Subject: Robot arm on a cart, with a vehicle to move it

Hello,

We run small-batch machining cells and want one robot arm to serve several of them. We need a collaborative arm on a cart, and a separate low vehicle that drives under the cart, lifts it, carries it to the next station and then leaves for other work. We would take 50 sets a year.

The arm lifts 12 kg, gripper included, mostly with the tool pointing down, 1,150 mm out from its shoulder, all shift. Our grippers fit ISO 9409-1-50-4-M6. People work beside it, so contact must stay within ISO/TS 15066. Coolant mist and dust call for IP54 on the arm. An operator needs a standing place for a keyboard and screen.

Cart and vehicle each run 4 hours on a charge, at 48 V. The cart charges overnight from an ordinary mains socket.

The vehicle must carry 300 kg at 1.2 m/s over floor joints 5 mm high. It stops within 10 mm of where it should, and the cart must still be picked up properly. Machines stand on both sides of our aisles, so the cart must be set down facing any way, whatever the vehicle's heading. The cart's bay is 1,350 x 950 mm, with the arm parked. Cart and vehicle together may weigh 350 kg, because of a mezzanine floor.

Any stop button must stop everything that is coupled at that moment, and the vehicle must stop for people in its way.

We aim at a build cost of about €45,000 a set, with no more than €60,000 of tooling in all. Processes and suppliers are up to you.

Regards,
Production engineering

---

**What the arm has to hold**

I start at the shoulder, because it sets the size of everything below it. Parts must be placed at any angle, so the arm has six axes. I make the links 636 and 558 mm long, with a wrist offset of 106 mm. With the tool down that reaches 1,300 mm, which leaves room to work at 1,150 with the elbow bent.

At full stretch the load alone gives 12 x 9.81 x 1.3 = 153 N m at the shoulder. I estimate another 140 for the links, so 293 in all. A size 25 strain wave reducer allows 140 N m on average and is out. Size 32 allows 281, with 433 at peaks. Its motor gives 4.3 N m x 100 x 0.8 = 344 N m without end. So the reducer is 4% short at 1,300 mm, while at 1,150 the torque falls below 270. A larger reducer would thicken a 149 mm housing for a reach that nobody asked for. I keep size 32 for J1 and J2.

The elbow sees 12 x 9.81 x 0.664 = 78 N m from the load and about 136 with the links. Size 25 allows 140, which is only 3% more than my estimate, so the forearm's mass has to be worked out piece by piece, and cut if it comes out higher. The wrist joints give 0.5 x 3/4.1 x 100 x 0.8 = 29 N m. With the tool down, the load hangs 106 mm from J4 and needs 12.5 N m, plus a few for the links.

All six joints share one layout in three sizes: reducer, frameless motor, rear bearing, brake, encoder rings and drive board, round a hollow shaft. For the brake, a friction disc at J2 would need a coil that pulls off the 260 N on its linings. Instead a 1.5 W solenoid holds back a 5 mm pin. When the current fails, the pin springs between the spokes of a star on the rotor. The star slips in a clutch at 5 N m, or 500 at the joint, so the load is held but the reducer is spared the full shock.

For contact I weigh torque sensors in each joint against reading motor current. Six sensors work against the cost aim, so I use current and accept that the contact limits must be proved by test.

**Fifty sets against €60,000 of tooling**

The tooling limit decides most processes. Housings, foot, elbow bend and link tubes are A356, sand cast round cores, with the seats machined. Dies for nine different castings would not fit the budget. In every housing the joint's bores narrow from the mouth inward, so all the seats in line are cut from one side. The caps are printed in PA12.

The cart is sawn 40 mm aluminium extrusion with laser-cut panels, which needs only drilling jigs. The vehicle's end covers are ABS sheet, laser cut and bent hot. Its side covers, wheel guards and roof are vacuum formed, so they get draft and round corners; the roof's sides lean 4°. The chassis is laser-cut steel, welded.

The mezzanine settles the cart's big plates. I estimate 300 kg for the set, and the sum may grow by a tenth. Steel for the 10 mm deck and the 6 mm floor plate would add 34 kg and could break the limit, so both are aluminium.

**A cart that stands by itself**

The arm could stand on top of the electronics box, but that takes the operator's desk and raises the shoulder by about 250 mm. I step the cart instead: a box 1,120 mm high carries keyboard and screen, and the arm stands behind it on a deck at 875 mm. Under the arm, a 15 mm plate bridges two 40 x 80 mm bearers 200 mm apart. The 500 N m that the brake can pass becomes 2.5 kN on each.

The cart works on its own braked castors. Their wheels can trail to 300 mm from the centre line, so the cart without its arm resists tipping with 147 kg x 9.81 x 0.3 = 433 N m, against 293 from the stretched arm.

A 48 V, 100 Ah battery holds 4.8 kWh, or 1.2 kW for four hours. I expect about 300 W in ordinary work. The 15 A charger refills it in about 7 hours.

**Getting under, lifting and turning**

Two drive wheels and four fixed castors would leave the drive wheels hanging over a floor joint. So on each side a rocker joins the drive wheel to the rear castor, with its pivot 110 mm behind the axle. The drive wheels then carry 295/405 x 185/295 = 46% of a centred load. The rocker swings 3° either way, which is 15 mm over the 295 mm between wheel and castor.

For the lift, four corner screws would have to be kept in step. I use one ball screw in the middle and four 20 mm guide rods. Each rod has two ball bushes 110 mm apart, so together they bear 4 x 1,370 N x 0.11 m = 600 N m. I estimate 450 from a loaded, outstretched arm. But the cart lies loose on a platform of 230 mm radius, and would tip off it at 192 kg x 9.81 x 0.23 = 433 N m, so it may be lifted only with the arm folded. The cart's release for travel checks that. The key switch bypasses the check for a dead cart, so whoever turns it must first see that the arm is folded. If it isn't, the cart has to be charged until it can fold it. The lift goes 28 mm down and 32 up. Two conical pins, 34 mm wide and 10 at the tip, centre a cart that stands 12 mm off. Lowered, they pass at least 15 mm under it.

Without a turntable the cart would always face as the vehicle does. A slewing bearing with a ring gear turns it 180° either way. That limits the vehicle's length: its corners sweep √(330² + 210²) + 70 = 461 mm, and the cart's low ties begin at 480. An 850 mm body would hit them, so it is 800.

**Wires and stops**

Cables outside the arm would snag people and limit the turns. Power and data therefore run from board to board through the hollow shafts, loose in a braid at the joints and jacketed along the links. They are fused at 15, 10 and 1 A as the wires get thinner. Along the arm, only the gripper's lead runs outside.

Cart and vehicle each have their own stop circuit. While they are coupled, a pair of safety radios joins the two, and a lost link also stops both.

A cart with a flat battery would lose its circuit and its radio, and its buttons would do nothing while the vehicle fetches it. So a stop battery of 25.6 V and 1.5 Ah sits beside the cart's radio and keeps both alive. The radio takes 2 W and I allow 4 for the safety board and dock sensor, so its 38 Wh last about 6 hours. After that the radio falls silent, and the vehicle leaves any cart standing whose radio is silent, key switch or not, until the cart has power again.

**Building and servicing it**

Each joint is built on the bench: stator bonded in, then the reducer with its rotor, the output flange, brake and board. The arm is joined from the foot outward and wired link by link. Radial screws under elastic bands part any link again, and three screws free a cap. The vehicle's lift is aligned as one group before it is screwed to the chassis. Its battery slides out through a door.

**Check against the brief**

- 12 kg at 1,150 mm, all shift: not yet shown. With the tool down J2 needs up to 270 N m of its 281 and J3 136 of its 140, both with guessed link masses, which must be replaced by calculated ones before release. Beyond about 1,230 mm it works only for part of each cycle. With the tool level and the load 150 mm past the tool face, J4 needs 12 x 9.81 x 0.263 = 31 N m against 29, so that too is for part of a cycle.
- Tool face: met, with four M6 threads on a 50 mm circle and a 31.5 mm centring recess.
- IP54 and contact limits: to be tested.
- Standing desk: met, at 1,119 mm.
- 4 hours: met for the cart up to 1.2 kW. The vehicle has 0.96 kWh, or 240 W on average; to be tested on the route.
- 48 V and overnight charging: met, with 48 V batteries in both and 100 Ah / 15 A = 7 hours on the mains.
- 300 kg: met for a load centred on the platform. That is 2.94 kN, and about 3.3 with the lift's own moving parts, against 4 kN. Hard stops with it are to be tested.
- 1.2 m/s: met, with 1.4, but only forward with the cart square to the vehicle.
- 5 mm joints: the rockers give 15 mm; crossing at 1.2 m/s with 300 kg is to be tested.
- 10 mm docking error: met, with 12 mm. That leaves 2 mm at pins 170 mm from the centre, or 0.7° of heading error.
- Any facing: partly missed. The cart turns ±180°, but the low ties let the vehicle leave only by the cart's long sides, so one of these must face open floor. Opening the short ends means a new frame, so I ask the buyer: can every bay keep a long side free?
- Bay: met, with about 1,210 x 855 mm over swivelled castor pedals and the hand control's lead, if the arm is parked folded over the cart.
- 350 kg: met on the estimate, at 300 to 330 kg; the first set is to be weighed.
- Stop buttons: met by the circuit, also for a dead cart that the key switch lets the vehicle fetch; to be tested. The stop battery gives 38 Wh / 6 W = 6 hours, and a cart whose radio is silent isn't lifted at all.
- Stopping for people: partly missed. The scanner sees only forward. In reverse, in turns on the spot and with the cart turned, the machine creeps at 0.3 m/s with lamps flashing and sonars at one end. The 19 mm gap at the ties is unguarded, so people must be kept away where it turns. Two scanners at opposite corners must replace the one in front and stop every move, turns included, for people on any side, with fields that follow the cart's angle so that its own legs don't trip them. What the legs hide, and whether a scanner fits beside the rear upright and rocker, has to be worked out, and the pair adds to the cost.
- Cost: neither the set nor the tooling is costed yet; both sums are due before release, against €45,000 and €60,000. Sand castings, extrusion, formed sheet, printed caps and current sensing serve it.

A hard stop of the arm, stretched out sideways, can exceed the cart's resistance to tipping. I want that tested first. The brake can pass 500 N m there, against the cart's 433, so the safety board must slow the arm as it reaches out, until no stop can tip the cart. That speed has to be worked out, and lengthens cycles far out.

The model that follows still lacks the scanners and the speed limit, and I won't release it for building until both are in, the link masses and costs are worked out, and the buyer has answered about the bays.

design.py (build123d, millimetres) builds the pieces and their assembly, and ends with product, the parts list, where each made piece names the folder of its shop programs. Its other words: bodies: what moves as one, the first standing still; joins: how the copies of a body hold; joints: a tree, each at 0 in the pose drawn; stops: copies that meet at the end of a range; couples: gears, screws, belts and cables; rolls: how it runs on the floor; order: each copy with the way it comes from, and how far; show: about six seconds of the product at work; along: threaded on before the wire is fixed; yearly: how many are made in a year; spec: the ratings, loads, sizes and flows of such a product; drives: what moves each axis; tools: tool points with their payload; harnesses: wires and cables with their ends, holds and runs, cut to length. Part 1 of 6:

FILE: design.py
"""Separable mobile manipulator: a six-axis collaborative arm on a stepped cart, and the vehicle that lifts and carries the cart."""

import math
from collections import defaultdict, namedtuple
from contextlib import contextmanager
from types import SimpleNamespace as Sizes

from build123d import *


# ---------------------------------------------------------------- Threads (ISO 261, ISO 273 medium)
PITCH = {2.5: 0.45, 3: 0.5, 4: 0.7, 5: 0.8, 6: 1, 8: 1.25, 10: 1.5, 12: 1.75}
TAP_DRILL = {2.5: 2.05, 3: 2.5, 4: 3.3, 5: 4.2, 6: 5, 8: 6.8, 10: 8.5}
CLEAR = {2.5: 2.7, 3: 3.4, 4: 4.5, 5: 5.5, 6: 6.6, 8: 9, 10: 11}
SINK = 2.24  # head of an ISO 10642 screw, in diameters
SLIP, BOND = 0.04, 0.05  # on the diameter: play of a pilot, room for adhesive
PRESS = {16: 0.055, 25: 0.07, 30: 0.07, 45: 0.08, 55: 0.09}  # interference by diameter: twice IT8
# Screws in tapped metal are set with medium thread locker; through screws have lock nuts.

# ---------------------------------------------------------------- Arm
SHOULDER_Z, UPPER_ARM, FOREARM, WRIST_STEP, TOOL_STEP = 165, 636, 558, 106, 113
ARM_Y = 335  # the foot stands on the deck, behind the box
POSE = Sizes(j1=-1, j2=48, j3=-114, j4=24, j5=-90, j6=180)
JOINT_GAP = 1  # between a housing's mouth and the next link
RATIO, EFFICIENCY = 100, 0.8

# A joint's z runs from the housing's mouth, where the reducer's output face lies, to the cap; its x points to the side port.
# average, peak: the reducer's limits, N m; torque at motor_amps: the motor's rating; amps: what board and plugs give without end; slip: the brake's, N m at the rotor.
LARGE = Sizes(name="Large", r=74.5, wall=4, size=32, average=281, peak=433, speed=120,
              gear_d=142, gear_flange=11, gear_pcd=132, m=5, gear_screw=20, body_d=115, seat=25, body_end=57.5, bore=36, shaft_d=44,
              out_d=97, out_pcd=72, in_d=54, in_end=64.5, in_pcd=45, in_m=4, in_screw=55, gear_grams=(3000, 900, 400),
              motor_d=115, stack=25, winding=6.5, stator_bore=87, rotor_bore=72, rim=2.8, slots=24, poles=28, torque=4.3, motor_amps=20, amps=20, motor_grams=(549, 370, 367),
              journal=55, bearing_d=72, bearing_w=9, bearing_grams=83, deck=110, hub_m=3, notch=8, pin_r=44, slip=5, tube_d=26, tube_bore=22, plate=6, collar_d=134, out_screw=12, board="Large", post_r=51, board_r=55)
MEDIUM = Sizes(name="Medium", r=60, wall=3.5, size=25, average=140, peak=204, speed=180,
               gear_d=110, gear_flange=9, gear_pcd=102, m=4, gear_screw=16, body_d=90, seat=21, body_end=48.5, bore=29, shaft_d=35,
               out_d=76, out_pcd=57, in_d=42, in_end=54.5, in_pcd=35.5, in_m=3, in_screw=50, gear_grams=(1400, 420, 200),
               motor_d=85, stack=23, winding=5.5, stator_bore=63, rotor_bore=51, rim=2.2, slots=18, poles=20, torque=2.4, motor_amps=16, amps=15, motor_grams=(291, 170, 191),
               journal=45, bearing_d=58, bearing_w=7, bearing_grams=40, deck=96, hub_m=3, notch=6, pin_r=44, slip=2.4, tube_d=26, tube_bore=18, plate=5, collar_d=108, out_screw=10, board="Large", post_r=51, board_r=55)
SMALL = Sizes(name="Small", r=45, wall=3.5, size=17, average=39, peak=54, speed=180,
              gear_d=80, gear_flange=7, gear_pcd=74, m=3, gear_screw=12, body_d=64, seat=20, body_end=48.5, bore=19, shaft_d=24,
              out_d=54, out_pcd=40, in_d=32, in_end=55.5, in_pcd=24.5, in_m=2.5, in_screw=35, gear_grams=(660, 200, 120),
              motor_d=60, stack=10, winding=4.5, stator_bore=43, rotor_bore=33, rim=1.8, slots=18, poles=20, torque=0.5, motor_amps=4.1, amps=3, motor_grams=(68, 70, 54),
              journal=30, bearing_d=42, bearing_w=7, bearing_grams=26, deck=82, hub_m=2.5, notch=5, pin_r=29.5, slip=0.8, tube_d=17, tube_bore=13, plate=4, collar_d=78, out_screw=8, board="Small", post_r=36.5, board_r=40.5)
GEAR_SCREWS, ROTOR_SCREWS, AIR_GAP = 12, 6, 0.6
PILOT = 2  # depth of the flange's pilot on the reducer's output
WEAR_RING, WEAR_RING_FIT, WEAR_RING_PLAY = 2.5, 0.08, 0.3
JOURNAL_FIT = 0.016  # m5; the aluminium journal tightens as it warms, so its bearing is a C3
# The reducer locates the rotor. The rear bearing's outer ring slides in its seat, and a wave spring behind it takes up 0.5 mm either way.
BEARING_LIP, BEARING_LEDGE, BEARING_SPRING = 1, 2, 1.5  # thickness and width of the lip behind the spring; the spring's fitted height
LEAD_IN = 0.5  # the chamfer at each seat
SHAFT_END, STAR_Z, STAR_T, RING_TOP = 5, 6, 2, 13.6  # heights above the housing's deck
STAR_SPOKES, STAR_RING, SPOKE_ROOT, SPOKE_TIP, SPOKE_PAST = 4, 4.5, 5, 3, 1.5  # a spoke ends this far past the pin's axis
BRAKE_PIN_D, LINING_T, LINING_FRICTION, GUARD_H, GUARD_WALL = 5, 0.5, 0.3, 11, 1.2
HUB_WALL, HUB_FLANGE, HUB_WEB, HUB_SKIRT, HUB_SCREW, HUB_SCREW_ANGLES = 2.5, 1.5, 2, 1.5, 8, (30, 150, 270)
CLIP_Z, CLIP_T, CLIP_GROOVE, CLIP_DEPTH, CLUTCH_W = 1, 1, 1.1, 0.8, 3.5
PRESSURE_T, KEYWAY_W, KEYWAY_PLAY, KEYWAY_ANGLES = 1, 4, 0.3, (90, 210, 330)
PRESSURE_Z = STAR_Z - LINING_T - PRESSURE_T
MOTOR_RING = {"Large": (58, 72), "Small": (36, 52)}  # bore, diameter
OUTPUT_RING = {"Large": (24, 42), "Small": (15, 28)}
# Each ring has a master track and a nonius track of one pole pair less, so that its angle is known at switching on: pole pairs, pole width, radius between the tracks.
TRACKS = {"Large": {"motor": (64, 1.5, 32.4), "output": (32, 1.5, 17.1)}, "Small": {"motor": (32, 2, 22.4), "output": (32, 1.28, 11.2)}}
STANDOFF, BOARD_T, TAB_T, TAB_FLATS, TAB_REACH, TAB_Z = 15, 1.6, 3, 5.6, 8.5, {"Large": 16, "Small": 4.5}
DATA = ("CANH", "CANL", "TX_P", "TX_N", "RX_P", "RX_N")
POWER_PINS = {"XT30": ("GND", "+48V"), "Nano-Fit": ("+48V", "+48V", "GND", "GND"), "JST XH": ("+48V", "GND")}
HAND_PINS, CAMERA_PINS = ("+24V", "OPEN", "GND", "CLOSE"), ("+24V", "GND", "-", *DATA[2:], "-")
POST_ANGLES, BRAKE_ANGLE, LEAD_ANGLE = (60, 180, 300), 120, 220
SOLENOID_D, SOLENOID_TOP, SOLENOID_SUNK, SOLENOID_PLAY, SOLENOID_EAR, PIN_GUIDE, PIN_STROKE = 12, 5, 6, 0.1, 11, 10, 3
CAP_WALL, CAP_SEAT, GASKET_T, GASKET_GAP, BAND_T, BAND_STRETCH = 2.5, 2.5, 3, 2, 2, 1.2

# Link couplings: a spigot in a bore, clocked by a dowel in a notch, radial countersunk screws, and an elastic band over their heads. Dowel and screws
Port = namedtuple("Port", "name seat bore land m screw count")
SHOULDER_PORT = Port("Shoulder", 138, 128, 13, 5, 12, 10)
UPPER_PORT = Port("Upper arm", 100, 92, 11, 4, 12, 10)
ELBOW_PORT = Port("Elbow", 114, 106, 11, 4, 12, 10)
FOREARM_PORT = Port("Forearm", 84, 76, 11, 4, 12, 10)
CUFF_PORT = Port("Cuff", 72, 64, 9, 3, 10, 8)
WRIST_PORT = Port("Wrist", 84, 76, 9, 3, 10, 8)
LARGE.port, MEDIUM.port, SMALL.port = SHOULDER_PORT, ELBOW_PORT, WRIST_PORT
HEAD_SUNK, SPIGOT_WALL, SPIGOT_PLAY = 0.25, 9, 0.1
CLOCK_D, CLOCK_L, CLOCK_SUNK, CLOCK_PLAY = 3, 8, 5, 0.05

# Housings: the side port's axis lies at z = p and its face at x = q; the cap parts on a slant from z = high at the port to z = low opposite.
SHOULDER = Sizes(name="Shoulder", j=LARGE, p=86, q=95, port=SHOULDER_PORT, blend=6, cap="Large", top=190, high=166, low=116, edge=12, post=50)
ELBOW = Sizes(name="Elbow", j=MEDIUM, p=70, q=92, port=UPPER_PORT, blend=12, cap="Medium", top=158, high=137, low=96, edge=14, post=30)
WRIST_PORT_Z = 48
WRIST_1 = Sizes(name="First wrist", j=SMALL, p=WRIST_PORT_Z, q=WRIST_STEP - WRIST_PORT_Z - JOINT_GAP, port=CUFF_PORT, blend=2.5, cap="Small", top=122, high=112, low=86, edge=7, post=15)
WRIST_2 = Sizes(**{**vars(WRIST_1), "name": "Second wrist", "port": WRIST_PORT})
WRIST_3 = Sizes(**{**vars(WRIST_2), "name": "Third wrist", "p": 64})
BEND = Sizes(p=61, q=100, port=FOREARM_PORT, wall=5.5, ledge=3)
BEND_ROWS = [(58, 11, -58, 11), (59, 13, -55, 35), (62, 14.5, -44, 60), (67, 16, -21, 81), (73.5, 17, 12, 95), (81, 18, 50, 102), (89, 18, 89, 104)]  # x, z inside the bend; x, z outside
UPPER_TUBE_L, FORE_TUBE_L, TUBE_WALL = UPPER_ARM - SHOULDER.q - ELBOW.q, FOREARM - BEND.q - WRIST_1.q, 4
UPPER_TUBE_ROWS = [(70, 0), (57.4, 100), (54.2, 170), (51, UPPER_TUBE_L)]  # radius, height: a flare, then a cone
FORE_TUBE_ROWS = [(43, 0), (37, FORE_TUBE_L)]
FOOT_H = SHOULDER_Z - SHOULDER.p - JOINT_GAP
FOOT_R, FOOT_RIM, FOOT_ROOM, FOOT_PCD, FOOT_PAD, SCALLOP_D = 100, 10, 76, 178, 14, 26
FOOT_SOCKET_Y, FOOT_SOCKET_Z, FOOT_SPOT_D = 78, 32, 30

# Tool end; its face is ISO 9409-1-50-4-M6.
TOOL_L = TOOL_STEP - WRIST_3.p - JOINT_GAP
TOOL_R, TOOL_ROOM_R, TOOL_FLOOR, TOOL_FACE_D, TOOL_PCD, TOOL_RECESS = 44, 35, 34, 63, 50, 31.5
TOOL_SEAM_Z, TOOL_SEAM_W, TOOL_SEAM_DEPTH = 30, 1.5, 0.8
TOOL_BOARD_R, TOOL_POST_R, TOOL_POST, TOOL_SOCKET_ANGLE, TOOL_SIDE_Z = 31, 26, 6, 122, 17
TOOL_PLUGS = {"port": (19, 115), "hand": (19, -TOOL_SOCKET_ANGLE), "camera": (17, 0), "port data": (9, 0)}  # radius and angle of each header, from J1 on
CAMERA_X, CAMERA_W, CAMERA_D, CAMERA_TOP, CAMERA_END, CAMERA_WALL, CAMERA_SCREWS, CAMERA_LEAD_Y = 80, 60, 54, 0, 102, 2.5, (26, 37), 10
ADAPTER_T, ADAPTER_SPIGOT, ADAPTER_L, ADAPTER_SCREW_Z, HAND_SCREW_ANGLES = 7, 36, 28, 21, (60, 180, 300)
HAND_START, HAND_END, CLAW_R, CLAW_Z, CLAW_T, CLAW_SWING, CLAW_ANGLES = 14, 114, 20, 102, 6, 59, (38, 158, 278)
HAND_SEAM_Z, HAND_SEAM_SLANT, HAND_SEAM_ANGLE, HAND_COVER_Z, HAND_COVER_R, HAND_COVER = 63, 15, 278, 93, 26, (18, 28, 3)

# ---------------------------------------------------------------- Cart
CART_W, CART_L, PROFILE, PROFILE_R = 730, 1120, 40, 30
SLOT_W, SLOT_LIP, SLOT_ROOM, SLOT_DEPTH, CORE_D, KEY_HOLE = 8.2, 4.5, 20, 12.3, 6.8, 7  # 40 series, slot 8
TIE_Z, FLOOR_Z, DECK_Z, TOP_Z = 130, 410, 845, 1100  # centre lines
HALF = PROFILE / 2
POST_X, POST_Y, POST_FOOT = CART_W / 2 - HALF, CART_L / 2 - HALF, TIE_Z + HALF
CROSS_L, LONG_L, BAY_L, TIE_L = CART_W - 2 * PROFILE, CART_L - 2 * PROFILE, POST_Y - PROFILE, CART_W + 10
BAY_H, BOX_H = DECK_Z - FLOOR_Z - PROFILE, TOP_Z - DECK_Z - PROFILE
ARM_PLATE, ARM_PLATE_T, ARM_PLATE_BOLTS = 240, 15, 100
FLOOR_BEARERS, DECK_BEARERS = (420, 150, -150, -420), (ARM_Y + ARM_PLATE_BOLTS, ARM_Y - ARM_PLATE_BOLTS, 0)
DECK_L, DECK_T, DECK_NOTCH = 537, 10, 27
DECK_Y = (CART_L - DECK_L) / 2
PANEL_T, PANEL_SUNK, PANEL_PLAY, PANEL_EDGE = 3, 4, 1, 13
CABLE_SLOT, CABLE_SLOT_Z, BOX_END_SCREW_X = (156, 46, 4), 723, 217
DIN_Z, DIN_SCREW_X, DUCT_Z, DUCT_SCREW_X = 768, 162, 452, 222
SHORT_RAIL_SCREWS, CART_RADIO_X, STOP_BATTERY_X = [(-32, 0), (32, 0)], -120, 120  # radio and stop battery stand either side of the cable slot
# The main switch looks through the side panel under the hand control, from a bracket that hangs on the deck rail
BREAKER_Y, BREAKER_Z, BREAKER_W, BREAKER_NOSE, BREAKER_H, BRACKET_W, BRACKET_T = -150, 690, 36, 44, 70, 100, 6
BRACKET_X, BRACKET_SCREWS = CART_W / 2 - BREAKER_H, [(POST_X, -30), (POST_X, 30)]
BOX_STOP, END_STOP, STOP_HOLE = (270, 60), (-250, 140), 22.3  # stop buttons in the box's back panel and in the fan panel
GUSSET, GUSSET_W, GUSSET_T, GUSSET_HOLE = 40, 32, 6, 27  # its holes are slots, from 20 out
END_SCREW_L, END_FLANGE_D, END_FLANGE_T = 25, 17.8, 1.5  # ISO 7380-2, M8; its flange lies behind a slot's lips
CLEAT, CLEAT_T, CLEAT_L, CLEAT_SCREW = 30, 5, 80, 28  # the angle that hangs an arm bearer's lower half on the deck rail
LIFT_PLATE, LIFT_PLATE_T, LIFT_WINDOW, FLOOR_T, FLOOR_RIM = 460, 5, 240, 6, 40
CASTOR_H, CASTOR_D, CASTOR_TRAIL, CASTOR_HOLES, CASTOR_T = 100, 75, 30, (30.75, 25.75), 2.5
CASTOR_PLATE, CASTOR_PLATE_T, CASTOR_X = 80, 10, 330
FLOOR_TOP, DECK_TOP, LID_TOP = FLOOR_Z + HALF + FLOOR_T, DECK_Z + HALF, TOP_Z + HALF - PANEL_SUNK + PANEL_T
Unit = namedtuple("Unit", "x y length width height")
EAR, EAR_T = 10, 3.5  # a unit's screws stand this far from its ends, through feet of this thickness
CART_BATTERY, CONTROL_BOX = Unit(0, 30, 480, 260, 210), Unit(0, -290, 420, 220, 270)
CHARGER, RADIO, SAFETY_RADIO, STOP_BATTERY = Unit(-145, 490, 240, 130, 70), Unit(275, -420, 30, 100, 110), Unit(0, 0, 45, 90, 55), Unit(0, 0, 45, 90, 85)
TRAY_T, TRAY_H, TRAY_R, STRAP_W, STRAP_FOOT, FAN, FAN_HOLES = 2, 30, 2, 60, 30, 120, 52.5
FLOOR_TIES_X, FLOOR_TIES_Y, CHARGER_TIE = {"cord in": -300, "dock": -270, "end stop": 270, "fan": 300}, (180, -100), (-220, 310)
EAR_INSET, CHARGER_INSET = 20, 47  # from a unit's flanks to its screws
INLET, INLET_T, INLET_PINS = (31, 36, 2), 4, [(7, 3), (-7, 3), (0, 7)]  # the charger's IEC 60320 C14 inlet, flush with the fan panel
PANEL_EARTH, FLOOR_EARTHS, FRAME_EARTH_X, EARTH_PIN_L, RING_T, TOOTHED_T = (-100, -100), [(60, 470), (100, 470), (140, 470)], 220, 30, 0.8, 0.6
DOCK_Y, DOCK_L, DOCK_GAP, DOCK_HOLE = 212, 70, 1.5, 24  # the sensor that sees the platform under the lift plate
AERIAL_D, AERIAL_H, AERIAL_STUD, AERIAL_HOLE = 40, 30, 16, 12.5
FLOOR_AERIAL, PANEL_AERIAL, VEHICLE_AERIAL = (-270, -330), (-190, -40), (-215, -215)  # under the floor plate, on the box's far side, under the plastic roof
GROMMET_HOLE, SCREEN_GROMMET = 40, (-130, 20)
STICK_L, STICK_W, STICK_T, STICK_STOP = 200, 62, 28, -65  # the hand control stands in a holster on the box's far side
HOLSTER_H, HOLSTER_WALL, HOLSTER_EDGE, HOLSTER_SCREWS, GLAND = 70, 3, 0.8, [(-42, -50), (42, -50)], (140, -30)
HOOK, HOOK_R, HOOK_L, HOOK_SCREWS, LOOPS, LOOP_R, LOOP_DROP, LOOP_PITCH = (140, 50), 35, 36, [(-15, 10), (15, 10)], 4, 60, 220, 7  # its 3.5 m lead hangs in loops
KEYBOARD, SCREEN, DISH = Unit(76, -178, 360, 130, 18), Unit(-75, -400, 355, 200, 16), Unit(-246, -105, 156, 110, 24)

# ---------------------------------------------------------------- Vehicle: it runs along x; the battery door is at -x
BODY_L, BODY_W, BODY_R, COVER_T, BODY_Z, BODY_TOP, FRAME_TOP = 800, 560, 70, 4, 25, 330, 315  # its corners turn 19 mm inside the cart's ties
ROOF_H, ROOF_EDGE, ROOF_T, ROOF_DRAFT, ROOF_HOLE, ROOF_FIXINGS, ROOF_SPACER = 22.5, 16, 3, 4, 148, (280, 200), 35
ROOF_Z = FRAME_TOP + ROOF_SPACER + ROOF_T - ROOF_H
ROOF_SKIRT = 14  # the sheet is drawn this far past the rim, and trimmed
RECESS_X, RECESS_W, RECESS_L, RECESS_DEPTH, RECESS_SLOPE = -342, 36, 290, 2, 25
WELL_R, WELL_EDGE, WELL_DEPTH, WELL_DRAFT, ROOF_WINDOW = 257, 6, 29.5, 15, 50  # a finger has 25 mm under and beside the lowered platform
BUMPER_Z, BUMPER_H, BUMPER_T, BUMPER_START, BUMPER_LEAD_Y, RAIL_T, RAIL_STEM, RAIL_HEAD = 20, 31, 18, 116, 172, 4, 10, 16
CREASE, SEAM = (222, 328), 1  # x of the side seam at the bottom and at the top
# Each flank is dished: a facet falls from each slanted seam, a third leans in from under the roof, and the wheel arch stands out of them. Slopes in degrees.
SEAM_LAND, SEAM_FALL, LEAN_Z, FLANK_LEAN, SILL_Z, SILL_SLOPE, ARCH_LAND_R, ARCH_SLOPE = 5, 12, 322, 6, 52, 45, 172, 75
FLANK_DEPTH, CREASE_R, FORM_R = 40, 20, 5  # the dish stays within this depth; the radius in its creases, and the least inside radius
DIMPLE_D, DIMPLE_DEPTH, DIMPLE_SLOPE, FLANK_SPACER = 20, 10, 30, 25  # level seats for the upper screws; the uprights stand clear behind the dish
LAMP_Z, LAMP_H, LAMP_X, LAMP_Y = 98, 10, 262, 212
DOOR_W, DOOR_H, DOOR_R, DOOR_Z, DOOR_T, DOOR_SCREW_Y, DOOR_SCREW_Z, DOOR_PLATE = 360, 232, 22, 168, 3, 137, 242, (305, 104)
SONAR_Y, SONAR_Z, SONAR_D = (-153, -51, 51, 153), 308, 18.3
# The bumpers touch first: the stop buttons lie in pockets, and all else on the end covers stays over 7 mm behind the bumpers' faces.
STOP_Y, STOP_Z, KEY_Y, CONTACT_Z = 140, 265, 60, 90
POCKET_D, POCKET_DEPTH, POCKET_WALL, POCKET_RIM, POCKET_RIM_T = 70, 22, 3, 4, 2
# The scanner looks 13 mm over the ties of the lifted cart. It sees 180 degrees, through a slot that goes SCAN_WRAP degrees round each front corner
SCAN_X, SCAN_Z, SCAN_SLOT, SCAN_WRAP, SCANNER_W, SCANNER_H, SCANNER_EYE = BODY_L / 2 - 30, POST_FOOT + 45, 20, 60, 80, 95, 67
SCANNER_Z = SCAN_Z - SCANNER_EYE
STATUS_X, STATUS_D, STATUS_L = -376, 8, 14
WHEEL_D, WHEEL_Y, WHEEL_W, ARCH_R, ARCH_Z = 180, 250, 50, 97, 95
# The black arch: a half-round flange that stands on the bumpers, with a dome over the wheel and an opening at the hub.
GUARD_R, GUARD_T, GUARD_SCREW_R, GUARD_SCREW_COUNT, GUARD_HOLE = 166, 3, 155, 7, 100
GUARD_DOME = [(108, GUARD_T, FORM_R), (102, 25, 12), (68, 36, 10)]  # radius, height, and the round there
# All that follows lies under the covers
CHASSIS_T, FRAME_T, UPRIGHT, UPRIGHT_Y, UPRIGHT_X, COVER_SCREW_Z, PILLAR = 8, 6, 20, 200, 150, (40, 272), 50
CHASSIS_TOP, FRAME_Z, AXLE_Z = BODY_Z + CHASSIS_T, FRAME_TOP - FRAME_T, WHEEL_D / 2
PILLAR_TOP, BRIDGE_TOP = CHASSIS_TOP + PILLAR, CASTOR_H + CHASSIS_T
RUNNER_X, RUNNER_Y, BRIDGE_X, BRIDGE_W, BRIDGE_SPAN, WEB_L, WEB_Y = 295, 200, -285, 180, 300, 170, 100
FRONT_UPRIGHT_X, FRONT_UPRIGHT_Y, STUB_L = SCAN_X - 12, 110, CASTOR_H - CHASSIS_TOP  # the front uprights stand behind the scanner's field
SEAT_WEB_X, SEAT_WEB_L, SEAT_NOSE = 206, 100, 26
# On each side a rocker joins the drive wheel to the rear castor, so the drive wheels take 46% of whatever is carried. Its pivot lies PIVOT_X behind the axle.
# The front castors are fast on the chassis: the loaded vehicle would tip over them at 4.5 m/s2 or more, and the drives brake with 4.1 at most.
ROCKER_Y, ROCKER_T, ROCKER_TOP, ROCKER_SWING, ROCKER_FEET, PIVOT_X, PIVOT_Z = 212, 12, 138, 3, ((-48, 40), (170, 210)), 110, 76
PIVOT_D, PIVOT_L, PIVOT_PLAY, BUSH_WALL, BOSS_D, LUG_W, DRIVE_NOSE, DRIVE_NOSE_L, DRIVE_PCD = 16, 80, 0.5, 1, 30, 34, 50, 30, 66
BOSS_L, LUG_H = PIVOT_L - 2 * (ROCKER_T + BUSH_WALL) - PIVOT_PLAY, PIVOT_Z + LUG_W / 2 - CHASSIS_TOP
LIFT_DOWN, LIFT_UP, LIFT_LEAD, CARRIAGE, CARRIAGE_Z, CARRIAGE_T, GUIDE_XY, GUIDE_D, COLLAR_H = 28, 32, 5, 364, 228, 12, 150, 20, 15
# Two ball bushes in each sleeve, 110 mm apart, bear 600 N m in all at rest; the outstretched, loaded arm gives 450. Each lies between a shoulder and a circlip.
SLEEVE_D, SLEEVE_L, SLEEVE_FLANGE_D, SLEEVE_FLANGE, SLEEVE_PCD, BALL_BUSH_D, BALL_BUSH_L = 42, 160, 64, 8, 53, 32, 42
CIRCLIP_GROOVE_D, CIRCLIP_GROOVE_W, CIRCLIP_LAND, CIRCLIP_T, CIRCLIP_W, CIRCLIP_LUG, CIRCLIP_EYE, CIRCLIP_GAP = 33.7, 1.3, 2.7, 1.2, 3.2, 5.4, 2.5, 6.6  # DIN 472, 32 x 1.2
GUIDE_LEAD, GUIDE_EDGE = 2, 0.7  # a rod's 20 degree lead-in spares the bushes' seals
BALL_WASHER_D, BALL_WASHER_R, BALL_WASHER_Z, BALL_SEAT_H, GUIDE_FOOT = 17, 12, 13.5, 3.5, 5.5  # DIN 6319, M8: each rod stands on a ball, so the welded chassis cannot lean it
CARRIAGE_TOP, WORM_TOP, SUPPORT_H, SUPPORT_FLANGE, SUPPORT_PILOT, SCREW_NUT_H = CARRIAGE_Z + CARRIAGE_T, PILLAR_TOP + 60, 42, 15, 44, 6
MODULE, RING_TEETH, PINION_TEETH, GEAR_W, PINION_HUB, BACKLASH = 2, 100, 20, 16, 13, 0.15
PINION_X = MODULE * (RING_TEETH + PINION_TEETH) / 2
SLEW_BORE, SLEW_D, SLEW_H, SLEW_PITCH, SLEW_SINK, SLEW_PCDS, SLEW_SCREWS = 80, 165, 22, 124, 5.4, (97, 148), 10
SLEW_RELIEF, SLEW_RECESS_D, SLEW_BOSS_D = 1, SLEW_PITCH + 10, SLEW_PITCH - 10  # carriage and ring gear each touch only their own ring
SHROUD_R, SHROUD_PINION_R, SHROUD_WALL, SHROUD_SCREW_R = 108, 33, 2, 114
PLATFORM_D, PLATFORM_T, HUB_D, HUB_PCD = 460, 8, 140, 125
PIN_X, PIN_D, PIN_TIP, PIN_LAND, PIN_H = 170, 34, 10, 2, 12
GEAR_Z, PLATFORM_Z = CARRIAGE_TOP + SLEW_H + SLEW_RELIEF, FLOOR_Z - HALF - LIFT_PLATE_T - PLATFORM_T
SENSOR_POST, CART_CAMERA_X, CODE_CAMERA_H, CAMERA_HOLE, CHASSIS_TIES_X, CHANNEL_Y, VEHICLE_RADIO_X = (200, 0), 300, 40, 38, (-10, 55), 50, -140
SENSOR_GAP, OVERRUN = 2.5, 1  # the carriage's edge clears the limit sensors even as it sways in an emergency stop, and trips them this far before its stops
KEEPER_X, KEEPER_L, KEEPER_W, KEEPER_H, KEEPER_LIP, KEEPER_PLAY, KEEPER_MOUTH = -236, 36, 30, 8, 8, 0.5, (10, 4)
VEHICLE_BATTERY, VEHICLE_CONTROLLER = Unit(-RUNNER_X, 0, 200, 170, 160), Unit(280, 0, 200, 130, 70)


# ================================================================ Features that many pieces share
UP = (Align.CENTER, Align.CENTER, Align.MIN)
DOWN = (Align.CENTER, Align.CENTER, Align.MAX)
FLIP = Rot(180, 0, 0)
CUT = Mode.SUBTRACT
X, Y, Z = Vector(1, 0, 0), Vector(0, 1, 0), Vector(0, 0, 1)

# A hole starts at its place and runs along that place's -z. thread: the tapped length; sink: a countersink's diameter; fine: a fine pitch.
Drilled = namedtuple("Drilled", "place d depth thread sink blind ream fine", defaults=(0, 0, False, False, 0))


def tapped(places, m, thread):
    return [Drilled(place, m, round(thread + 3 * PITCH[m], 1), thread, blind=True) for place in places]


def tapped_through(places, m, depth, fine=0):
    return [Drilled(place, m, depth, depth, fine=fine) for place in places]


def clearance(places, m, depth, sunk=None):
    return [Drilled(place, CLEAR[m], depth, sink=0 if sunk is None else SINK * m + 2 * sunk) for place in places]


def core_d(hole):
    return hole.d - hole.fine if hole.fine else TAP_DRILL[hole.d] if hole.thread else hole.d


def drill(holes):
    cutters = []
    for hole in holes:
        core = core_d(hole) / 2
        inward = Plane(hole.place * FLIP)
        cutters.append(Solid.make_cylinder(hole.d / 2, hole.thread or hole.depth, inward))
        if hole.blind:
            cutters += [Solid.make_cylinder(core, hole.depth, inward), Solid.make_cone(core, 0, 0.6 * core, inward.offset(hole.depth))][not hole.thread:]
        if hole.sink:
            cutters.append(Solid.make_cone(hole.sink / 2, core - 0.1, hole.sink / 2 - core + 0.1, inward))
    add(cutters, mode=CUT)


def turn(angle):
    return Rot(0, 0, angle)


def facing(origin, normal, x=None):
    return Plane(origin=origin, x_dir=x, z_dir=normal).location


def spaced(count, start=0):
    return [start + 360 * k / count for k in range(count)]


def on_circle(radius, z, angles, down=False):
    return [turn(a) * Pos(radius, 0, z) * (FLIP if down else Location()) for a in angles]


def round_about(radius, z, angles):
    return [turn(a) * facing((radius, 0, z), (1, 0, 0), (0, 0, 1)) for a in angles]


def corners(x, y):
    return [(-x, -y), (x, -y), (x, y), (-x, y)]


def level(points, z, down=False):
    return [Pos(x, y, z) * (FLIP if down else Location()) for x, y in points]


def within(frame, places):
    return [frame * getattr(p, "place", p) for p in places]


def broken(points, edge=0.4):
    """The anticlockwise outline with its square outside corners chamfered."""
    out = []
    for before, here, after in zip(points[-1:] + points[:-1], points, points[1:] + points[:1]):
        a, b = (Vector(here) - Vector(before)).normalized(), (Vector(after) - Vector(here)).normalized()
        if a.cross(b).Z > 0.99 and here[0] > 0:
            out += [(round(here[0] - edge * a.X, 3), round(here[1] - edge * a.Y, 3)), (round(here[0] + edge * b.X, 3), round(here[1] + edge * b.Y, 3))]
        else:
            out.append(here)
    return out


def half_section(points):
    """The face through (radius, z) points; a list of three among them is an arc."""
    runs = [[Vector(r, 0, z) for r, z in (p if isinstance(p, list) else [p])] for p in points]
    edges = []
    for run, following in zip(runs, runs[1:] + runs[:1]):
        edges += [Edge.make_three_point_arc(*run)] if len(run) > 1 else []
        edges.append(Edge.make_line(run[-1], following[0]))
    return Face(Wire(edges))


def sleeve(bore, d, z0, z1):
    return [(bore / 2, z0), (d / 2, z0), (d / 2, z1), (bore / 2, z1)]


def turned(profile, holes=()):
    with BuildPart() as piece:
        revolve(half_section(profile), Axis.Z)
        if holes:
            drill(holes)
    return piece.part


def rod(d, length, place, mode=Mode.ADD):
    add(Solid.make_cylinder(d / 2, length, Plane(place)), mode=mode)


def block(x, y, z, mode=Mode.ADD):
    add(Solid.make_box(x[1] - x[0], y[1] - y[0], z[1] - z[0], Plane((x[0], y[0], z[0]))), mode=mode)


def plate(length, width, thickness, corner, holes=(), rounds=(), windows=()):
    """A flat piece on z = 0. rounds: x, y, diameter; windows: x, y, length, width, corner radius."""
    with BuildPart() as flat:
        with BuildSketch():
            RectangleRounded(length, width, corner)
            for x, y, d in rounds:
                with Locations((x, y)):
                    Circle(d / 2, mode=CUT)
            for x, y, a, b, r in windows:
                with Locations((x, y)):
                    RectangleRounded(a, b, r, mode=CUT)
        extrude(amount=thickness)
        if holes:
            drill(holes)
    return flat.part


def cut_for(points, m):
    return [(x, y, CLEAR[m]) for x, y in points]


# ================================================================ Standard parts
CAP_HEAD = {2.5: 4.5, 3: 5.5, 4: 7, 5: 8.5, 6: 10, 8: 13, 10: 16}
BUTTON_HEAD = {3: 5.7, 4: 7.6, 5: 9.5, 6: 10.5, 8: 14}
NUT = {3: (5.5, 2.4, 4), 4: (7, 3.2, 5), 5: (8, 4.7, 6.2), 6: (10, 5.2, 7), 12: (18, 10.8, 14.4)}  # across flats, height, height with the nylon ring
STANDARD = {"Cap": "ISO4762", "Button": "ISO7380", "Countersunk": "ISO10642"}


def make_screw(kind, m, length):
    if kind == "Cap":
        head, top = [(m / 2, 0), (CAP_HEAD[m] / 2, 0), (CAP_HEAD[m] / 2, m)], m
    elif kind == "Button":
        r, top = BUTTON_HEAD[m] / 2, 0.55 * m
        head = [(m / 2, 0), (r, 0), (r, 0.2 * top), (0.8 * r, 0.65 * top), (0.4 * m, top)]
    else:
        head, top = [(m / 2, (1 - SINK) * m / 2), (SINK * m / 2, 0)], 0
    with BuildPart() as screw:
        revolve(half_section([(0, -length), (m / 2, -length), *head, (0, top)]), Axis.Z)
        with BuildSketch(Plane.XY.offset(top)):
            RegularPolygon((0.4 if kind == "Cap" else 0.3) * m, 6, major_radius=False)
        extrude(amount=-0.35 * m, mode=CUT)
    return screw.part


def hexagon(bore, flats, height, collar=0):
    with BuildPart() as nut:
        with BuildSketch():
            RegularPolygon(flats / 2, 6, major_radius=False)
        extrude(amount=height)
        if collar:
            Cylinder(0.45 * flats, collar, align=UP)
        Hole(bore / 2)
    return nut.part


def make_nut(m):
    return hexagon(m, *NUT[m][:2])


def make_lock_nut(m):
    return hexagon(m, *NUT[m])


def make_standoff(length, m=3, flats=5.5, stud=6):
    with BuildPart() as standoff:
        with BuildSketch():
            RegularPolygon(flats / 2, 6, major_radius=False)
        extrude(amount=length)
        Cylinder(m / 2, stud, align=DOWN)
        rod(m, min(2 * m + 1, length - 1), Pos(0, 0, length) * FLIP, CUT)
    return standoff.part


def make_dowel(length, d=6):
    return turned(broken(sleeve(0, d, 0, length)))


# ================================================================ Arm: castings
def stack_z(j):
    return j.in_end + 3


def deck_t(j):
    return j.bearing_w + BEARING_LIP


def port_place(h):
    """The side port's face, z outward."""
    return facing((h.q, 0, h.p), (1, 0, 0), (0, 0, 1))


def port_angles(port):
    return spaced(port.count, 180 / port.count)


def port_holes(port, place):
    return clearance([place * p for p in round_about(port.seat / 2, -port.land / 2, port_angles(port))], port.m, (port.seat - port.bore) / 2 + 0.5, HEAD_SUNK)


def port_notch(port):
    """Depth of the notch for the dowel."""
    return port.land / 2 + 2


def clock_hole(place):
    return Drilled(place, CLOCK_D, CLOCK_SUNK + 1, blind=True, ream=True)


def spigot_clock(port, place):
    """The dowel's hole in the spigot that enters this port."""
    return clock_hole(place * round_about(port.bore / 2, -port.land / 2, [0])[0])


def port_cutters(port, place):
    """The band's seat, the chamfered bore and the notch."""
    r, width = port.bore / 2, CLOCK_D + CLOCK_PLAY
    sections = (sleeve(port.seat, port.seat + 6, -port.land, 1), [(0, -port.land), (r, -port.land), (r, -0.4), (r + 0.4, 0), (0, 0)])
    notch = Solid.make_box(port.seat / 2 - r + 2, width, port_notch(port) + 1, Plane((r - 1, -width / 2, -port_notch(port))))
    return [place * Solid.revolve(half_section(s), 360, Axis.Z) for s in sections] + [place * notch]


def rim_slant(h):
    return math.degrees(math.atan2(h.high - h.low, 2 * h.j.r))


def rim_plane(h):
    return Plane(Pos(0, 0, (h.high + h.low) / 2) * Rot(0, -rim_slant(h), 0))


def housing_bores(j):
    """Name, diameter, depth from the mouth, and lead-in."""
    return [("seat of the wear ring", j.gear_d + 2, WEAR_RING, LEAD_IN), ("room for the reducer's flange", j.gear_d + 1, j.seat, 0), ("reducer seat", j.body_d, j.body_end + 1, LEAD_IN),
            ("stator seat", j.motor_d, stack_z(j) + j.stack, LEAD_IN * (j.motor_d < j.body_d)), ("room for the windings", j.motor_d - j.rim, j.deck - deck_t(j), 0),
            ("bearing seat", j.bearing_d, j.deck - BEARING_LIP, LEAD_IN), ("lip for the spring", j.bearing_d - 2 * BEARING_LEDGE, j.deck, 0)]


def housing_inside(j):
    points, top = [(0, 0)], 0
    for _, d, depth, lead in housing_bores(j):
        if d / 2 == points[-1][0]:
            points.pop()
        else:
            points += [(d / 2 + lead, top), (d / 2, top + lead)][:1 + bool(lead)]
        points.append((d / 2, top := depth))
    return points + [(0, top)]


def solenoid_place(j):
    return turn(BRAKE_ANGLE) * Pos(j.pin_r, 0, j.deck)


def seat_holes(j):
    return tapped(on_circle(j.gear_pcd / 2, j.seat, spaced(GEAR_SCREWS, 15), down=True), j.m, j.gear_screw - j.gear_flange + 1.5)


def deck_holes(j):
    posts = on_circle(j.post_r, j.deck, POST_ANGLES)
    return (tapped_through(posts, 3, deck_t(j)) if j is LARGE else tapped(posts, 3, 7)) + tapped([solenoid_place(j) * Pos(0, SOLENOID_EAR, 0)], 3, 4)


def deck_slots(j):
    """Ends, width and depth of the ways for the motor's leads and the arm's wires."""
    lead = [(turn(LEAD_ANGLE) * Pos(r, 0, 0)).position for r in (j.motor_d / 2 - 3, max(j.motor_d / 2, j.post_r))]
    slots = [((lead[0].X, lead[0].Y), (lead[1].X, lead[1].Y), 8, j.deck - stack_z(j) - j.stack - 1)]
    return slots + [((j.body_d / 2 + 5, -3), (j.body_d / 2 + 5, 3), 8, 7)] * (j is SMALL)


def housing_skin(h, z0, z1, reach):
    """Barrel and side neck, blended."""
    with BuildPart() as skin:
        rod(2 * h.j.r, z1 - z0, Pos(0, 0, z0) * turn(180))
        rod(h.port.seat + 2, reach, facing((0, 0, h.p), (1, 0, 0), (0, 0, 1)))
        fillet([e for e in skin.edges() if e.geom_type not in (GeomType.CIRCLE, GeomType.LINE)], h.blend)
    return skin.part


def neck_room(h, reach):
    """The cored way from the side port past the motor to the drive board."""
    j, floor, ledge = h.j, h.j.body_d / 2 + 3.5, h.j.seat + 4 * h.j.m
    with BuildPart() as room:
        rod(h.port.bore - 4, reach, facing((0, 0, h.p), (1, 0, 0), (0, 0, 1)))
        with BuildSketch(Plane.XZ) as barrel:
            Polygon((0, 0), (j.r, 0), (j.r, ledge), (floor, ledge), (floor, j.deck + 3), (0, j.deck + 3), align=None)
            fillet(barrel.vertices().sort_by_distance((floor, ledge))[0], 4)
        extrude(amount=j.r, both=True, mode=CUT)
    return room.part


def housing(h):
    j = h.j
    with BuildPart() as case:
        add(housing_skin(h, 0, h.high + 1, h.q))
        split(bisect_by=rim_plane(h), keep=Keep.BOTTOM)
        rod(2 * (j.r - j.wall), h.top, Pos(0, 0, j.deck) * turn(180), CUT)
        add(neck_room(h, h.q), mode=CUT)
        revolve(half_section(housing_inside(j)), Axis.Z, mode=CUT)
        add(port_cutters(h.port, port_place(h)), mode=CUT)
        rod(SOLENOID_D + SOLENOID_PLAY, SOLENOID_SUNK + SOLENOID_PLAY, solenoid_place(j) * FLIP, CUT)
        for a, b, width, depth in deck_slots(j):
            with BuildSketch(Plane.XY.offset(j.deck)):
                SlotCenterPoint((Vector(a) + Vector(b)) / 2, b, width)
            extrude(amount=-depth, mode=CUT)
        drill(seat_holes(j) + deck_holes(j) + port_holes(h.port, port_place(h)))
    return case.part


def cap_seat_z(h):
    return h.j.deck + STANDOFF + BOARD_T + h.post


def cap(h):
    j, seat = h.j, cap_seat_z(h)
    with BuildPart() as shell:
        rod(2 * j.r, h.top - h.low + 1, Pos(0, 0, h.low - 1))
        fillet(shell.edges().sort_by(Axis.Z)[-1], h.edge)
        with BuildPart(mode=CUT) as room:
            rod(2 * (j.r - CAP_WALL), h.top - CAP_WALL - h.low + 1, Pos(0, 0, h.low - 1))
            fillet(room.edges().sort_by(Axis.Z)[-1], h.edge - CAP_WALL)
            for place in on_circle(j.post_r, seat, POST_ANGLES):
                rod(9.5, h.top, place, CUT)
        split(bisect_by=rim_plane(h).offset(GASKET_GAP), keep=Keep.TOP)
        revolve(half_section(sleeve(1.2 * j.r - 2, 1.2 * j.r, h.top - 0.6, h.top)), Axis.Z, mode=CUT)  # the crown's ring
        for place in on_circle(j.post_r, seat + CAP_SEAT, POST_ANGLES):
            rod(6.4, h.top, place, CUT)
        drill(clearance(on_circle(j.post_r, seat + CAP_SEAT, POST_ANGLES), 3, CAP_SEAT))
    return shell.part


def cap_gasket(h):
    """Self-adhesive closed-cell foam, squeezed by a third."""
    stretch = 1 / math.cos(math.radians(rim_slant(h)))
    with BuildPart() as gasket:
        with BuildSketch():
            Ellipse(h.j.r * stretch, h.j.r)
            Ellipse((h.j.r - 3) * stretch, h.j.r - 3, mode=CUT)
        extrude(amount=GASKET_T)
    return gasket.part


def band_d(port):
    """Before it is stretched over its seat."""
    return port.seat - BAND_STRETCH + 2 * BAND_T


def band(port):
    return turned(sleeve(port.seat - BAND_STRETCH, band_d(port), -port.land, 0))


def tube_ends(rows, lower, upper):
    """Each end's port and its shoulder, z toward the tube."""
    return [(lower, Location()), (upper, Pos(0, 0, rows[-1][1]) * FLIP)]


def tube_holes(rows, lower, upper):
    return [hole for port, end in tube_ends(rows, lower, upper)
            for hole in tapped_through([end * p for p in round_about(port.bore / 2, -port.land / 2, port_angles(port))], port.m, SPIGOT_WALL + 0.5) + [spigot_clock(port, end)]]


def tube_inside(rows, lower, upper, past=0):
    """The cored inside, from the top down."""
    length, a, b = rows[-1][1], lower.bore / 2 - SPIGOT_WALL, upper.bore / 2 - SPIGOT_WALL
    start = half_section([(0, 0), list(rows[:-1]), rows[-1], (0, length)]).split(Plane.XY.offset(20)).bounding_box().max.X
    wall = [(rows[-1][0] - TUBE_WALL, length - 20), [(round(r - TUBE_WALL, 1), z) for r, z in [*rows[-2:0:-1], (start, 20)]]]
    return [(b, length + upper.land - 0.5 + past), (b, length - 4), *wall, (a, 4), (a, 0.5 - lower.land - past)]


def link_tube(rows, lower, upper):
    length, a, b = rows[-1][1], (lower.bore - SPIGOT_PLAY) / 2, (upper.bore - SPIGOT_PLAY) / 2
    z0, z1 = 0.5 - lower.land, length + upper.land - 0.5
    outside = [(a - 0.4, z0), (a, z0 + 0.4), (a, 0), list(rows[:-1]), rows[-1], (b, length), (b, z1 - 0.4), (b - 0.4, z1)]
    return turned(outside + tube_inside(rows, lower, upper), tube_holes(rows, lower, upper))


def bend_body(less):
    """Lofted through circles that span from the inside of the bend to its outside."""
    circles = []
    for x0, z0, x1, z1 in BEND_ROWS:
        inside, outside = Vector(x0, 0, z0), Vector(x1, 0, z1)
        plane = Plane((inside + outside) / 2, x_dir=inside - outside, z_dir=(inside - outside).cross(Vector(0, 1, 0)))
        circles.append(Wire([Edge.make_circle((inside - outside).length / 2 - less, plane)]))
    return Solid.make_loft(circles)


def bend_ends():
    return [(ELBOW_PORT, FLIP), (BEND.port, port_place(BEND))]


def bend_room(past=0):
    """It leaves a ledge behind each port's bore."""
    with BuildPart() as room:
        add(bend_body(BEND.wall))
        for port, place in bend_ends():
            depth = port.land + BEND.ledge
            rod(port.seat, depth, place * Pos(0, 0, -depth), CUT)
            rod(port.bore - 4, depth + 1 + past, place * Pos(0, 0, -depth - 1))
    return room.part


def make_elbow_bend():
    with BuildPart() as bend:
        add(bend_body(0))
        for port, place in bend_ends():
            rod(port.seat, port.land, place * FLIP)
        add(bend_room(1), mode=CUT)
        for port, place in bend_ends():
            add(port_cutters(port, place)[1:], mode=CUT)
            drill(port_holes(port, place))
    return bend.part


FOOT_FLARE = [(FOOT_R, FOOT_RIM), (84, 36), (SHOULDER_PORT.seat / 2 + 1, FOOT_H - SHOULDER_PORT.land)]
FOOT_SOCKET = facing((0, -FOOT_SOCKET_Y, FOOT_SOCKET_Z), (0, -1, 0))
FOOT_BOLTS = on_circle(FOOT_PCD / 2, FOOT_PAD, spaced(4, 45))
FOOT_DOWELS = [Drilled(p, 6, 10, blind=True, ream=True) for p in on_circle(FOOT_PCD / 2, 0, (0, 180), down=True)]
FOOT_SIDE_HOLES = port_holes(SHOULDER_PORT, Pos(0, 0, FOOT_H))
FOOT_SOCKET_HOLE = tapped_through([FOOT_SOCKET], 20, 14, fine=1.5)


def make_foot():
    neck = SHOULDER_PORT.bore / 2 - 2
    with BuildPart() as foot:
        revolve(half_section([(FOOT_ROOM, 0), (FOOT_R + 0.3, 0), FOOT_FLARE, (FOOT_FLARE[-1][0], FOOT_H), (neck, FOOT_H), (neck, FOOT_FLARE[-1][1])]), Axis.Z)
        add(port_cutters(SHOULDER_PORT, Pos(0, 0, FOOT_H)), mode=CUT)
        for place in FOOT_BOLTS:
            rod(SCALLOP_D, FOOT_H, place, CUT)
        rod(FOOT_SPOT_D, 30, FOOT_SOCKET, CUT)
        drill(clearance(FOOT_BOLTS, 10, FOOT_PAD) + FOOT_DOWELS + FOOT_SIDE_HOLES + FOOT_SOCKET_HOLE)
    return foot.part


def make_arm_socket():
    return turned([(0, -12), (10, -12), (10, 0), (13, 0), (13, 4), (11.5, 4), (11.5, 22), (9.5, 22), (9.5, 10), (8, 10), (8, 22), (0, 22)])


# ================================================================ Arm: inside a joint
def reducer_body(j):
    flange = j.seat - j.gear_flange
    r = (j.body_d - SLIP) / 2
    profile = [(j.out_d / 2 + 0.3, 3), (r, 3), (r, flange), (j.gear_d / 2, flange), (j.gear_d / 2, j.seat), (r, j.seat), (r, j.body_end - 0.8), (r - 0.8, j.body_end),
               (j.shaft_d / 2 + 0.1, j.body_end), (j.shaft_d / 2 + 0.1, j.seat - 2), (j.out_d / 2 + 0.05, j.seat - 2), (j.out_d / 2 + 0.05, 4)]
    return turned(profile, clearance(on_circle(j.gear_pcd / 2, j.seat, spaced(GEAR_SCREWS, 15)), j.m, j.gear_flange))


def output_threads(j):
    return tapped_through(on_circle(j.out_pcd / 2, 0, spaced(GEAR_SCREWS), down=True), j.m, 2 * j.m)


def output_clock(j):
    return clock_hole(on_circle(j.out_pcd / 2, 0, [15], down=True)[0])


def reducer_output(j):
    return turned(broken(sleeve(j.shaft_d + 0.9, j.out_d - SLIP, 0, j.seat - 2.1)), output_threads(j) + [output_clock(j)])


def input_threads(j):
    return tapped_through(on_circle(j.in_pcd / 2, j.in_end, spaced(ROTOR_SCREWS)), j.in_m, j.in_screw - (j.deck + SHAFT_END - j.in_end) + 1.5)


def reducer_input(j):
    r, hub = (j.in_d - SLIP) / 2, j.body_end + 0.1
    return turned([(j.bore / 2, 1), (j.shaft_d / 2, 1), (j.shaft_d / 2, hub), (r, hub), (r, j.in_end - 0.5), (r - 0.5, j.in_end), (j.bore / 2, j.in_end)], input_threads(j))


def stator(j):
    with BuildPart() as stack:
        with BuildSketch(Plane.XY.offset(stack_z(j))):
            Circle((j.motor_d - BOND) / 2)
            Circle(j.stator_bore / 2, mode=CUT)
            with PolarLocations(j.stator_bore / 2, j.slots):
                Rectangle(2.4, 1.2, mode=CUT)
        extrude(amount=j.stack)
    return stack.part


def windings(j):
    with BuildPart() as coils:
        for z in (stack_z(j) - j.winding, stack_z(j) + j.stack):
            revolve(half_section(broken(sleeve(j.stator_bore + 2.6, j.motor_d - 2 * j.rim, z, z + j.winding), 1)), Axis.Z)
    return coils.part


def rotor_ends(j):
    """The magnets are 4 mm longer than the stack."""
    return j.in_end + 2, j.in_end + j.stack + 6

def rotor(j):
    r, (start, finish) = j.stator_bore / 2 - AIR_GAP, rotor_ends(j)
    with BuildPart() as ring:
        with BuildSketch(Plane.XY.offset(start)):
            Circle(r)
            Circle(j.rotor_bore / 2, mode=CUT)
            with PolarLocations(r, j.poles):
                Rectangle(4, 0.5, mode=CUT)
        extrude(amount=finish - start)
    return ring.part


def bearing_z(j):
    return j.deck - BEARING_LIP - BEARING_SPRING - j.bearing_w


def rotor_shaft_profile(j):
    cup, seat, journal, end = j.rotor_bore / 2 + 2, (j.rotor_bore - BOND) / 2, (j.journal + JOURNAL_FIT) / 2, j.deck + SHAFT_END
    shoulder, (rotor_start, rotor_end) = j.journal / 2 + 3, rotor_ends(j)
    neck = [(seat, rotor_end), (shoulder, rotor_end), (shoulder, bearing_z(j))] if seat > shoulder else [(seat, bearing_z(j))]
    return broken([(j.in_d / 2, j.in_end - 3), (cup, j.in_end - 3), (cup, rotor_start), (seat, rotor_start), *neck,
                   (journal, bearing_z(j)), (journal, end), (j.bore / 2, end), (j.bore / 2, j.in_end), (j.in_d / 2, j.in_end)], 0.3)


def rotor_shaft_holes(j):
    return clearance(on_circle(j.in_pcd / 2, j.deck + SHAFT_END, spaced(ROTOR_SCREWS)), j.in_m, j.deck + SHAFT_END - j.in_end)


def hub_threads(j):
    return tapped(on_circle(j.in_pcd / 2, j.deck + SHAFT_END, HUB_SCREW_ANGLES), j.hub_m, HUB_SCREW - HUB_WEB + 1)


def rotor_shaft(j):
    return turned(rotor_shaft_profile(j), rotor_shaft_holes(j) + hub_threads(j))


def bearing_ring(j, outer):
    r, front, rear = (j.journal + j.bearing_d) / 4 + 0.5, bearing_z(j), bearing_z(j) + j.bearing_w
    middle, ball = (front + rear) / 2, j.bearing_w / 4

    def race(x):
        return [(x, front), (x, middle - ball), (x + 1, middle - ball + 1), (x + 1, middle + ball - 1), (x, middle + ball), (x, rear)]

    if outer:
        return turned(broken([(j.bearing_d / 2 - 0.01, front), (j.bearing_d / 2 - 0.01, rear), *race(r + 0.05)[::-1]], 0.3))
    return turned(broken([(j.journal / 2, rear), (j.journal / 2, front), *race(r)], 0.3))


def bearing_spring(j):
    """It bears on the outer ring alone."""
    return turned(sleeve(j.bearing_d - 2 * BEARING_LEDGE - 0.5, j.bearing_d - 0.3, bearing_z(j) + j.bearing_w, j.deck - BEARING_LIP))


def hub_d(j):
    return j.journal + 2 * HUB_WALL


def hub_profile(j):
    """A sleeve that slips on the rotor shaft, a web that is screwed to the shaft's end, the flange that the clutch bears on, and a pilot for the encoder ring."""
    bore, z = (j.journal + JOURNAL_FIT + SLIP) / 2, STAR_Z + STAR_T + LINING_T
    pilot, rim = (MOTOR_RING[j.board][0] - BOND) / 2, MOTOR_RING[j.board][1] / 2
    web = [(bore, SHAFT_END + HUB_WEB), (j.bore / 2, SHAFT_END + HUB_WEB), (j.bore / 2, SHAFT_END), (bore, SHAFT_END)]
    return broken([(bore, -HUB_SKIRT), (hub_d(j) / 2, -HUB_SKIRT), (hub_d(j) / 2, z), (rim, z), (rim, z + HUB_FLANGE), (pilot, z + HUB_FLANGE), (pilot, RING_TOP - 1), (bore, RING_TOP - 1), *web], 0.3)


def hub_holes(j):
    return clearance(on_circle(j.in_pcd / 2, SHAFT_END + HUB_WEB, HUB_SCREW_ANGLES), j.hub_m, HUB_WEB)


def hub_notches(j):
    """Ends of the slots in the web that clear the heads of the shaft's own screws."""
    return [(Vector(j.bore / 2 - 1, 0).rotate(Axis.Z, a), Vector(j.in_pcd / 2, 0).rotate(Axis.Z, a)) for a in spaced(ROTOR_SCREWS)]


def hub_keyways(j):
    """Ends of the slots through the sleeve that take the pressure plate's tabs."""
    return [(Vector(hub_d(j) / 2 + KEYWAY_W, 0).rotate(Axis.Z, a), Vector(j.journal / 2 - 0.5, 0).rotate(Axis.Z, a)) for a in KEYWAY_ANGLES]


def brake_hub(j):
    with BuildPart() as hub:
        revolve(half_section(hub_profile(j)), Axis.Z)
        revolve(half_section(sleeve(hub_d(j) - 2 * CLIP_DEPTH, hub_d(j) + 1, CLIP_Z, CLIP_Z + CLIP_GROOVE)), Axis.Z, mode=CUT)
        for slots, width, low, high in ((hub_notches(j), j.notch, SHAFT_END, SHAFT_END + HUB_WEB), (hub_keyways(j), KEYWAY_W, -HUB_SKIRT, STAR_Z)):
            with BuildSketch(Plane.XY.offset(low)):
                for a, b in slots:
                    SlotCenterPoint((a + b) / 2, b, width)
            extrude(amount=high - low, dir=Z, mode=CUT)
        drill(hub_holes(j))
    return hub.part


def brake_star(j):
    """The pin stops it dead, so it is light and its spokes are springs: it has 0.1 J at most at the 1000 rpm from which the pin drops in.

    Struck at full speed by a failed drive, a spoke bends at about 1 kN, a fifth of what the pin bears, and still holds."""
    ring, tip = hub_d(j) / 2 + STAR_RING, j.pin_r + SPOKE_PAST
    with BuildPart() as star:
        with BuildSketch() as outline:
            Circle(ring)
            with PolarLocations(0, STAR_SPOKES):
                Polygon((ring - 1, -SPOKE_ROOT / 2), (tip, -SPOKE_TIP / 2), (tip, SPOKE_TIP / 2), (ring - 1, SPOKE_ROOT / 2), align=None)
            fillet(outline.vertices(), 0.8)
            Circle(hub_d(j) / 2 + 0.2, mode=CUT)
        extrude(amount=STAR_T)
    return star.part


def pressure_plate(j):
    """Its tabs turn it with the hub, so that both linings carry torque and nothing slips on the wave washer."""
    with BuildPart() as disc:
        with BuildSketch() as outline:
            Circle(hub_d(j) / 2 + CLUTCH_W + 0.5)
            Circle(hub_d(j) / 2 + 0.2, mode=CUT)
            with Locations(*on_circle(hub_d(j) / 2, 0, KEYWAY_ANGLES)):
                Rectangle(2 * HUB_WALL - 1, KEYWAY_W - KEYWAY_PLAY)
            fillet(outline.face().inner_wires()[0].vertices(), 0.3)
        extrude(amount=PRESSURE_T)
    return disc.part


def clutch_lining(j):
    return turned(sleeve(hub_d(j) + 0.4, hub_d(j) + 2 * CLUTCH_W, 0, LINING_T))


def clutch_force(j):
    """Newtons on the two linings."""
    return int(round(1000 * j.slip / (LINING_FRICTION * (hub_d(j) + CLUTCH_W)), -1))


def star_guard(j):
    """A wall between the star and the wires. The board's posts centre it, and its gap takes the solenoid."""
    r = j.post_r - 3.2
    with BuildPart() as guard:
        wall = half_section([(r - 3, 0), (r, 0), (r, GUARD_H), (r - GUARD_WALL, GUARD_H), (r - GUARD_WALL, 3), (r - 3, GUARD_WALL)])
        revolve(turn(BRAKE_ANGLE + 30) * wall, Axis.Z, 312)
    return guard.part


def clutch_spring(j):
    """When the pin drops in at speed the star slips between its linings: at 1.6 times the load or more, and under the reducer's momentary peak."""
    return turned(sleeve(hub_d(j) + 0.4, hub_d(j) + 2 * CLUTCH_W, CLIP_Z + CLIP_T, PRESSURE_Z))


def retaining_ring(j):
    bore = hub_d(j) - 2 * CLIP_DEPTH
    with BuildPart() as ring:
        revolve(half_section(sleeve(bore, bore + 2 * CLUTCH_W, CLIP_Z, CLIP_Z + CLIP_T)), Axis.Z, 345)
    return ring.part


def make_brake_solenoid():
    """Its pocket in the deck takes the pin's side load; the screw only keeps it in."""
    with BuildPart() as solenoid:
        rod(SOLENOID_D, SOLENOID_SUNK + SOLENOID_TOP, Pos(0, 0, -SOLENOID_SUNK))
        with BuildSketch():
            SlotCenterPoint((0, SOLENOID_EAR / 2), (0, SOLENOID_EAR), 7)
        extrude(amount=2)
        drill(clearance([Pos(0, SOLENOID_EAR, 2)], 3, 2) + [Drilled(Pos(0, 0, SOLENOID_TOP), BRAKE_PIN_D + 0.05, PIN_GUIDE)])
    return solenoid.part


def make_brake_pin():
    """Drawn withdrawn; without current its spring lifts it 3 mm, between the star's spokes."""
    return turned(broken(sleeve(0, BRAKE_PIN_D, SOLENOID_TOP - PIN_GUIDE, STAR_Z - 0.5), 0.15))


def motor_ring(size):
    return turned(broken(sleeve(*MOTOR_RING[size], STAR_Z + STAR_T + LINING_T + HUB_FLANGE, RING_TOP), 0.3))


def output_ring(size):
    return turned(broken(sleeve(*OUTPUT_RING[size], RING_TOP - 2.5, RING_TOP), 0.3))


def tube_seat(j):
    return j.tube_d - 1


def flange_profile(j):
    spigot, front, pocket = (j.port.bore - SPIGOT_PLAY) / 2, 0.5 - JOINT_GAP - j.port.land, j.out_pcd / 2 + j.m + 1.5
    return broken([(tube_seat(j) / 2, -j.plate), (pocket, -j.plate), (pocket, front), (spigot, front), (spigot, -JOINT_GAP), (j.collar_d / 2, -JOINT_GAP),
                   (j.collar_d / 2, PILOT), (j.out_d / 2, PILOT), (j.out_d / 2, 0), (tube_seat(j) / 2, 0)], 0.3)


def flange_holes(j):
    return (clearance(on_circle(j.out_pcd / 2, -j.plate, spaced(GEAR_SCREWS), down=True), j.m, j.plate)
            + [Drilled(output_clock(j).place * Pos(0, 0, j.plate), CLOCK_D + CLOCK_PLAY, j.plate)])


def flange_rim_holes(j):
    port = j.port
    return (tapped(round_about(port.bore / 2, -JOINT_GAP - port.land / 2, port_angles(port)), port.m, port.screw - (port.seat - port.bore) / 2 + 1.5)
            + [spigot_clock(port, Pos(0, 0, -JOINT_GAP))])
